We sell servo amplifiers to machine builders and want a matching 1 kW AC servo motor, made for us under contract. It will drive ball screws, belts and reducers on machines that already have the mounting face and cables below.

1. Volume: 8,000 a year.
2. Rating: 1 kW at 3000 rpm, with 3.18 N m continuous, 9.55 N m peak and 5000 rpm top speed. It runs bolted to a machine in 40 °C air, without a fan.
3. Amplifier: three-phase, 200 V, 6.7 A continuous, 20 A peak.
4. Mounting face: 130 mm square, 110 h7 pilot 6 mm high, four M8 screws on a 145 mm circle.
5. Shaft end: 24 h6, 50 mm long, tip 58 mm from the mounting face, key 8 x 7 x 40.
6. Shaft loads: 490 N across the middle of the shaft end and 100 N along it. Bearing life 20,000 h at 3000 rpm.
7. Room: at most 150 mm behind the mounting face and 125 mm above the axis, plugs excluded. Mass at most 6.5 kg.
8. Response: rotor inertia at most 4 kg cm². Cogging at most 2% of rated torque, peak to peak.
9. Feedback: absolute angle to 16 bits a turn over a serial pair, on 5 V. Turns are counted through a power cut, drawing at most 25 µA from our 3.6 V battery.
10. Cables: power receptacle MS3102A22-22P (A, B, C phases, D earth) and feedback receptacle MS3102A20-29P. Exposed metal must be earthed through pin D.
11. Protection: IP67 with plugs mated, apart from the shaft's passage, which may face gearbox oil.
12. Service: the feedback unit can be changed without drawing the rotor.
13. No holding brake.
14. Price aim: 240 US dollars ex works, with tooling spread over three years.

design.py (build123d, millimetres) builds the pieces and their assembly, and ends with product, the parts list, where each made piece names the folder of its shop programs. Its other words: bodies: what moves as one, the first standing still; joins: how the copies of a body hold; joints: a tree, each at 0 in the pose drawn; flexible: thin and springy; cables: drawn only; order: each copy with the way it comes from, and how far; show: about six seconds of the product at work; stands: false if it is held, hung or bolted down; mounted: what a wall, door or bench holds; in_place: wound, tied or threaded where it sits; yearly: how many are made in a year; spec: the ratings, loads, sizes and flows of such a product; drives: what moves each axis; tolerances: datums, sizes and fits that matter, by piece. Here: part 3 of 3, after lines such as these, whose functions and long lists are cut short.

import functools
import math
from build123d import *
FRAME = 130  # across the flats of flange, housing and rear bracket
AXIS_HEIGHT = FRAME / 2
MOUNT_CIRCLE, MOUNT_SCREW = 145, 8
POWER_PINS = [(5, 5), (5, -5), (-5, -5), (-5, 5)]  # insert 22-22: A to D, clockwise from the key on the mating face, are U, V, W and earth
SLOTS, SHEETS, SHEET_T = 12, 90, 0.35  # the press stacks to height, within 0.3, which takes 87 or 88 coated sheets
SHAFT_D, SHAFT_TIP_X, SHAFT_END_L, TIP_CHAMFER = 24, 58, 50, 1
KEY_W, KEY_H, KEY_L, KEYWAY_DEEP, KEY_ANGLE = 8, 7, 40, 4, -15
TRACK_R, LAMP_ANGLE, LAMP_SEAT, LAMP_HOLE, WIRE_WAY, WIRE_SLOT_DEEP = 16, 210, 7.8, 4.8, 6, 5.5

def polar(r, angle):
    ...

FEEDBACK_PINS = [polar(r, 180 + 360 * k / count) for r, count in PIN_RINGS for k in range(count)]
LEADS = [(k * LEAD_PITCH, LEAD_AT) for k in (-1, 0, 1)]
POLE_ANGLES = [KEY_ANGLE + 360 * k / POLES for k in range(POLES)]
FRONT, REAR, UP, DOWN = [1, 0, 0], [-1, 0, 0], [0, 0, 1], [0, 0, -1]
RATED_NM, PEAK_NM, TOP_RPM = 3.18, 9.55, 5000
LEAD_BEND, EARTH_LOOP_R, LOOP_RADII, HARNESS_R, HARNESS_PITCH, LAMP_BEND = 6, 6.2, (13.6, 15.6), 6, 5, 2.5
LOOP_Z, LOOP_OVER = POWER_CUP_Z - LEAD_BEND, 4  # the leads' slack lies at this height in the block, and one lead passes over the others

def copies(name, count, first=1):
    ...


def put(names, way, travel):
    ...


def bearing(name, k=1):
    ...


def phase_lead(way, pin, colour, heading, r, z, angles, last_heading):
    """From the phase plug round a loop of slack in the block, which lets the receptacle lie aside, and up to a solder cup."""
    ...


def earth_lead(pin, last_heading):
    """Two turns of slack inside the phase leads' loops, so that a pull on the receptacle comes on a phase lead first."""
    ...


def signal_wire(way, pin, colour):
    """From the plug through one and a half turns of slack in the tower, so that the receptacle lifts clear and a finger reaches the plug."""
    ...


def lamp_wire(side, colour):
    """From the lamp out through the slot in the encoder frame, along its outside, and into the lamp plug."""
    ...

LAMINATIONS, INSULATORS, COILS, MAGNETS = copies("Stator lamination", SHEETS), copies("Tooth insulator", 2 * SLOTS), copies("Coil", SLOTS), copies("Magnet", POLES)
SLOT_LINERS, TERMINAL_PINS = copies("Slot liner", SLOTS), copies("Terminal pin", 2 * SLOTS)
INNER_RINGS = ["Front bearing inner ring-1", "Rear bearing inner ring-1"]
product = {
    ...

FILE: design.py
    # Every screw but the earth screw is set with medium thread-locking compound, which the joins leave out
    "joins": [
        *[[a, b, "weld"] for a, b in zip(LAMINATIONS, LAMINATIONS[1:])],
        # The stack is shrunk into the housing at 180 C
        *[[sheet, "Housing-1", "press"] for sheet in LAMINATIONS],
        # The wound stator is dipped in varnish, which bonds coils, insulators, slot liners and core.
        *[[film, LAMINATIONS[SHEETS // 2], "glue"] for film in SLOT_LINERS],
        *[[half, LAMINATIONS[-1] if k < SLOTS else LAMINATIONS[0], "glue"] for k, half in enumerate(INSULATORS)],
        *[[COILS[k % SLOTS], half, "glue"] for k, half in enumerate(INSULATORS)],
        *[[pin, INSULATORS[SLOTS + k // 2], "press"] for k, pin in enumerate(TERMINAL_PINS)],
        *[[pin, other, "solder"] for k, pin in enumerate(TERMINAL_PINS) for other in (COILS[k // 2], "Connection board-1")],
        ["Phase socket-1", "Connection board-1", "solder"],
        *[[m, "Rotor yoke-1", "glue"] for m in MAGNETS],
        *[[m, "Magnet band-1", "glue"] for m in MAGNETS],
        *[[part, "Shaft-1", "press"] for part in ("Rotor yoke-1", *copies("Balance ring", 2), *INNER_RINGS, "Key-1")],
        ["Encoder hub-1", "Shaft-1", "press"],  # a taper that the centre screw draws tight and a forcing screw frees
        *[[part, "Rotor yoke-1", "glue"] for part in copies("Balance ring", 2)],  # with the magnets' epoxy, as hot brass loses half its fit
        *[[part, "Encoder hub-1", "press"] for part in copies("Encoder bearing inner ring", 2)],
        *[[part, "Encoder frame-1", "glue"] for part in copies("Encoder bearing outer ring", 2)],  # cured while the wave washer holds them apart
        *[[part, "Encoder frame-1", "press"] for part in copies("Board dowel", 2)],
        *[[part, "Housing-1", "press"] for part in (*copies("Dowel", 2), *copies("Block dowel", 2), "Key pin-1", "Lead grommet-1")],
        ["Front circlip-1", "Shaft-1", "snap"],
        ["Rear circlip-1", "Shaft-1", "snap"],
        ["Encoder circlip-1", "Encoder hub-1", "snap"],
        ["Front liner-1", "Flange-1", "press"],  # both liners are shrunk into their castings at 170 C
        ["Rear liner-1", "Rear bracket-1", "press"],
        ["Shaft seal-1", "Flange-1", "press"],
        ["Code disc-1", "Encoder hub-1", "glue"],
        ["Turn magnet-1", "Encoder hub-1", "glue"],
        ["Encoder lamp-1", "Encoder frame-1", "glue"],
        ["Receiver-1", "Encoder board-1", "solder"],
        ["Harness socket-1", "Encoder board-1", "solder"],
        ["Lamp socket-1", "Encoder board-1", "solder"],
        *[[f"{name} plug-1", f"{name} socket-1", "press"] for name in ("Phase", "Harness", "Lamp")],  # their contacts grip, and latches that aren't drawn hold them
        # The pins come moulded into the rubber inserts of their receptacles
        *[[pin, "Power receptacle-1", "press"] for pin in copies("Power pin", len(POWER_PINS))],
        *[[pin, "Feedback receptacle-1", "press"] for pin in copies("Feedback pin", len(FEEDBACK_PINS))],
    ],
    "joints": [{"name": "shaft", "type": "hinge", "on": "frame", "moves": "rotor", "at": [0, 0, AXIS_HEIGHT], "axis": FRONT}],
    "drives": [{"joint": "shaft", "by": ["Coil-1", "Magnet-1"], "rated": RATED_NM, "peak": PEAK_NM, "speed": TOP_RPM * 6, "brake": False}],
    # Supply rails, all from the separate amplifier, which also holds the fuses, the overload trip, the dynamic brake and the stop contactor:
    #   U, V, W: up to 200 V, 6.7 A rated, 20 A peak; power pins A, B and C, 1.3 mm2 leads, phase plug, connection board, four coils side by side to a phase, star point.
    #   Earth: power pin D, 1.3 mm2 lead, ring terminal on a bare pad of the housing; flange, bracket, cover, block and both receptacles are screwed to it or to each other, metal on bare metal.
    #   5 V, 60 mA at most, and 0 V: feedback receptacle, harness ways 1 and 2, encoder board; its main regulator gives 3.3 V for receiver, lamp, memory and line driver.
    #   Battery 3.6 V, about 15 uA while the 5 V is off, and its return: harness ways 3 and 4; a second regulator feeds only the sleeping controller and the two turn sensors.
    #   Serial pair (RS-485) on ways 5 and 6, with a TVS array at the socket; shield on way 7. The encoder's lamp takes 10 mA from the board through the lamp plug.
    "cables": [
        phase_lead(LEADS[0], POWER_PINS[0], "red", 305, LOOP_RADII[0], LOOP_Z, range(290, 330, 20), 135),
        phase_lead(LEADS[1], POWER_PINS[1], "white", 265, LOOP_RADII[1], LOOP_Z, range(240, 480, 60), 330),
        phase_lead(LEADS[2], POWER_PINS[2], "black", 65, LOOP_RADII[0], LOOP_Z + LOOP_OVER, range(50, -70, -30), 135),
        earth_lead(POWER_PINS[3], 175),
        *[signal_wire(k, FEEDBACK_PINS[pin], colour) for k, (pin, colour) in enumerate(((1, "red"), (6, "black"), (7, "orange"), (15, "brown"), (16, "blue"), (8, "white"), (2, "green")))],
        lamp_wire(1, "black"),  # cathode, way 1
        lamp_wire(-1, "red"),  # anode, way 2
    ],
    "order": [
        put("Housing-1", UP, 50),
        put("Dowel-1", FRONT, 10),
        put("Dowel-2", REAR, 10),
        put(["Key pin-1", *copies("Block dowel", 2)], UP, 10),
        {"group": "stator", "steps": [
            *[put(sheet, FRONT, 5) for sheet in LAMINATIONS],
            put(SLOT_LINERS, FRONT, 40),
            put(INSULATORS[:SLOTS], FRONT, 20),
            put(INSULATORS[SLOTS:], REAR, 20),
            put(TERMINAL_PINS, REAR, 10),
            {"put": COILS, "in_place": "wound"},  # the needle starts and ends each coil on its pins
            {"group": "connection", "steps": [put("Connection board-1", UP, 50), put("Phase socket-1", FRONT, 5)]},
            put("@connection", REAR, 12),
        ]},
        put("@stator", REAR, 70),
        put("Lead grommet-1", UP, 10),
        {"group": "front end", "steps": [
            put("Flange-1", UP, 50),
            put("Front liner-1", REAR, 20),
            put("Front O-ring-1", REAR, 10),
            put(bearing("Front"), REAR, 20),
            put("Holding plate-1", REAR, 10),
            put(copies("Plate screw", 2), REAR, 15),
            {"group": "rotor", "steps": [
                put("Shaft-1", UP, 50),
                *[put(part, REAR, 80) for part in ("Balance ring-1", "Rotor yoke-1", "Balance ring-2")],
                *[put(m, [0, *polar(1, a)], 10) for m, a in zip(MAGNETS, POLE_ANGLES)],
                {"put": ["Magnet band-1"], "in_place": "wound"},
                put(bearing("Rear"), REAR, 35),
                put("Rear circlip-1", REAR, 20),
            ]},
            put("@rotor", REAR, 85),  # a sleeve through the seal's seat backs the inner ring while the shaft is pressed in
            put("Front circlip-1", FRONT, 70),
        ]},
        put("@front end", FRONT, 100),
        {"group": "rear end", "steps": [
            put("Rear bracket-1", UP, 50),
            put("Rear liner-1", FRONT, 20),
            put("Wave washer-1", FRONT, 20),
            put("Rear O-ring-1", FRONT, 15),
            put("Cover O-ring-1", REAR, 10),
        ]},
        put("@rear end", REAR, 35),
        put(copies("Through bolt", 4), REAR, 95),
        put("Block gasket-1", UP, 10),
        put("Power block-1", UP, 15),
        put("Power gasket-1", UP, 10),

        # The receptacle comes wired from the bench. It lies aside while its plug and its earth terminal go in through the block's opening.
        put("Phase plug-1", UP, 45),
        put("Earth terminal-1", UP, 30),
        put("Earth washer-1", UP, 30),
        put("Earth screw-1", UP, 35),
        put(["Power receptacle-1", *copies("Power pin", len(POWER_PINS))], UP, 20),
        put(copies("Block screw seal", 4), UP, 22),
        put(copies("Block screw", 4), UP, 40),
        {"group": "encoder", "steps": [
            put("Encoder frame-1", UP, 50),
            put(copies("Board dowel", 2), REAR, 10),
            put("Encoder lamp-1", FRONT, 20),
            put(bearing("Encoder", 1), FRONT, 15),
            put("Encoder hub-1", REAR, 25),
            put("Encoder spacer-1", FRONT, 12),
            put("Encoder wave washer-1", FRONT, 12),
            put(bearing("Encoder", 2), FRONT, 15),
            put("Encoder circlip-1", FRONT, 5),
            put("Flexure-1", FRONT, 5),
            put(copies("Flexure screw", 2), FRONT, 10),
            put("Code disc-1", REAR, 10),  # a camera has its track pushed true within 0.003 on the turning hub; then the adhesive is cured by light
            put("Turn magnet-1", REAR, 10),
            {"group": "board", "steps": [put("Encoder board-1", UP, 50), put("Receiver-1", FRONT, 5), put(["Harness socket-1", "Lamp socket-1"], REAR, 5)]},
            put("@board", REAR, 10),
            put(copies("Board screw", 3), REAR, 10),
            put("Lamp plug-1", [0, *polar(1, LAMP_ANGLE)], 8),  # the unit is then run against a master encoder, and its remaining error stored
        ]},
        put("@encoder", REAR, 20),
        put("Centre screw-1", REAR, 25),
        put(copies("Flexure screw", 2, 3), REAR, 30),
        put("Encoder cover-1", REAR, 40),
        put(copies("Cover screw", 4), REAR, 55),
        put("Feedback gasket-1", UP, 10),
        put("Harness plug-1", UP, 50),
        put(["Feedback receptacle-1", *copies("Feedback pin", len(FEEDBACK_PINS))], UP, 20),
        put(copies("Receptacle screw", 4), UP, 15),
        put("Shaft seal-1", FRONT, 65),
        put("Key-1", [0, *polar(1, 90 + KEY_ANGLE)], 10),
    ],
    "show": [
        {"move": {"shaft": 90}, "seconds": 0.6},
        {"move": {"shaft": 180}, "seconds": 0.6},
        {"move": {"shaft": 270}, "seconds": 0.6},
        {"move": {"shaft": 1080}, "seconds": 2, "steady": True},
        {"move": {"shaft": 0}, "seconds": 2.4},
    ],
    "stands": False,
    "mounted": ["Flange-1"],
    "spec": {
        "grams": 5600,
        "size": [None, FRAME, None],
        "volts": 200,
        "watts": 1000,
        "ip": 67,  # with both plugs mated, and apart from the shaft's passage
        "mates": [["Flange-1", f"PCD {MOUNT_CIRCLE}"]],
        "loads": [
            {"joint": "shaft", "newton_metres": PEAK_NM},
            {"on": "Shaft-1", "newtons": 490, "way": DOWN, "at": [SHAFT_TIP_X - SHAFT_END_L / 2, 0, AXIS_HEIGHT]},
            {"on": "Shaft-1", "newtons": 100, "way": REAR, "at": [SHAFT_TIP_X, 0, AXIS_HEIGHT]},
        ],
    },
}
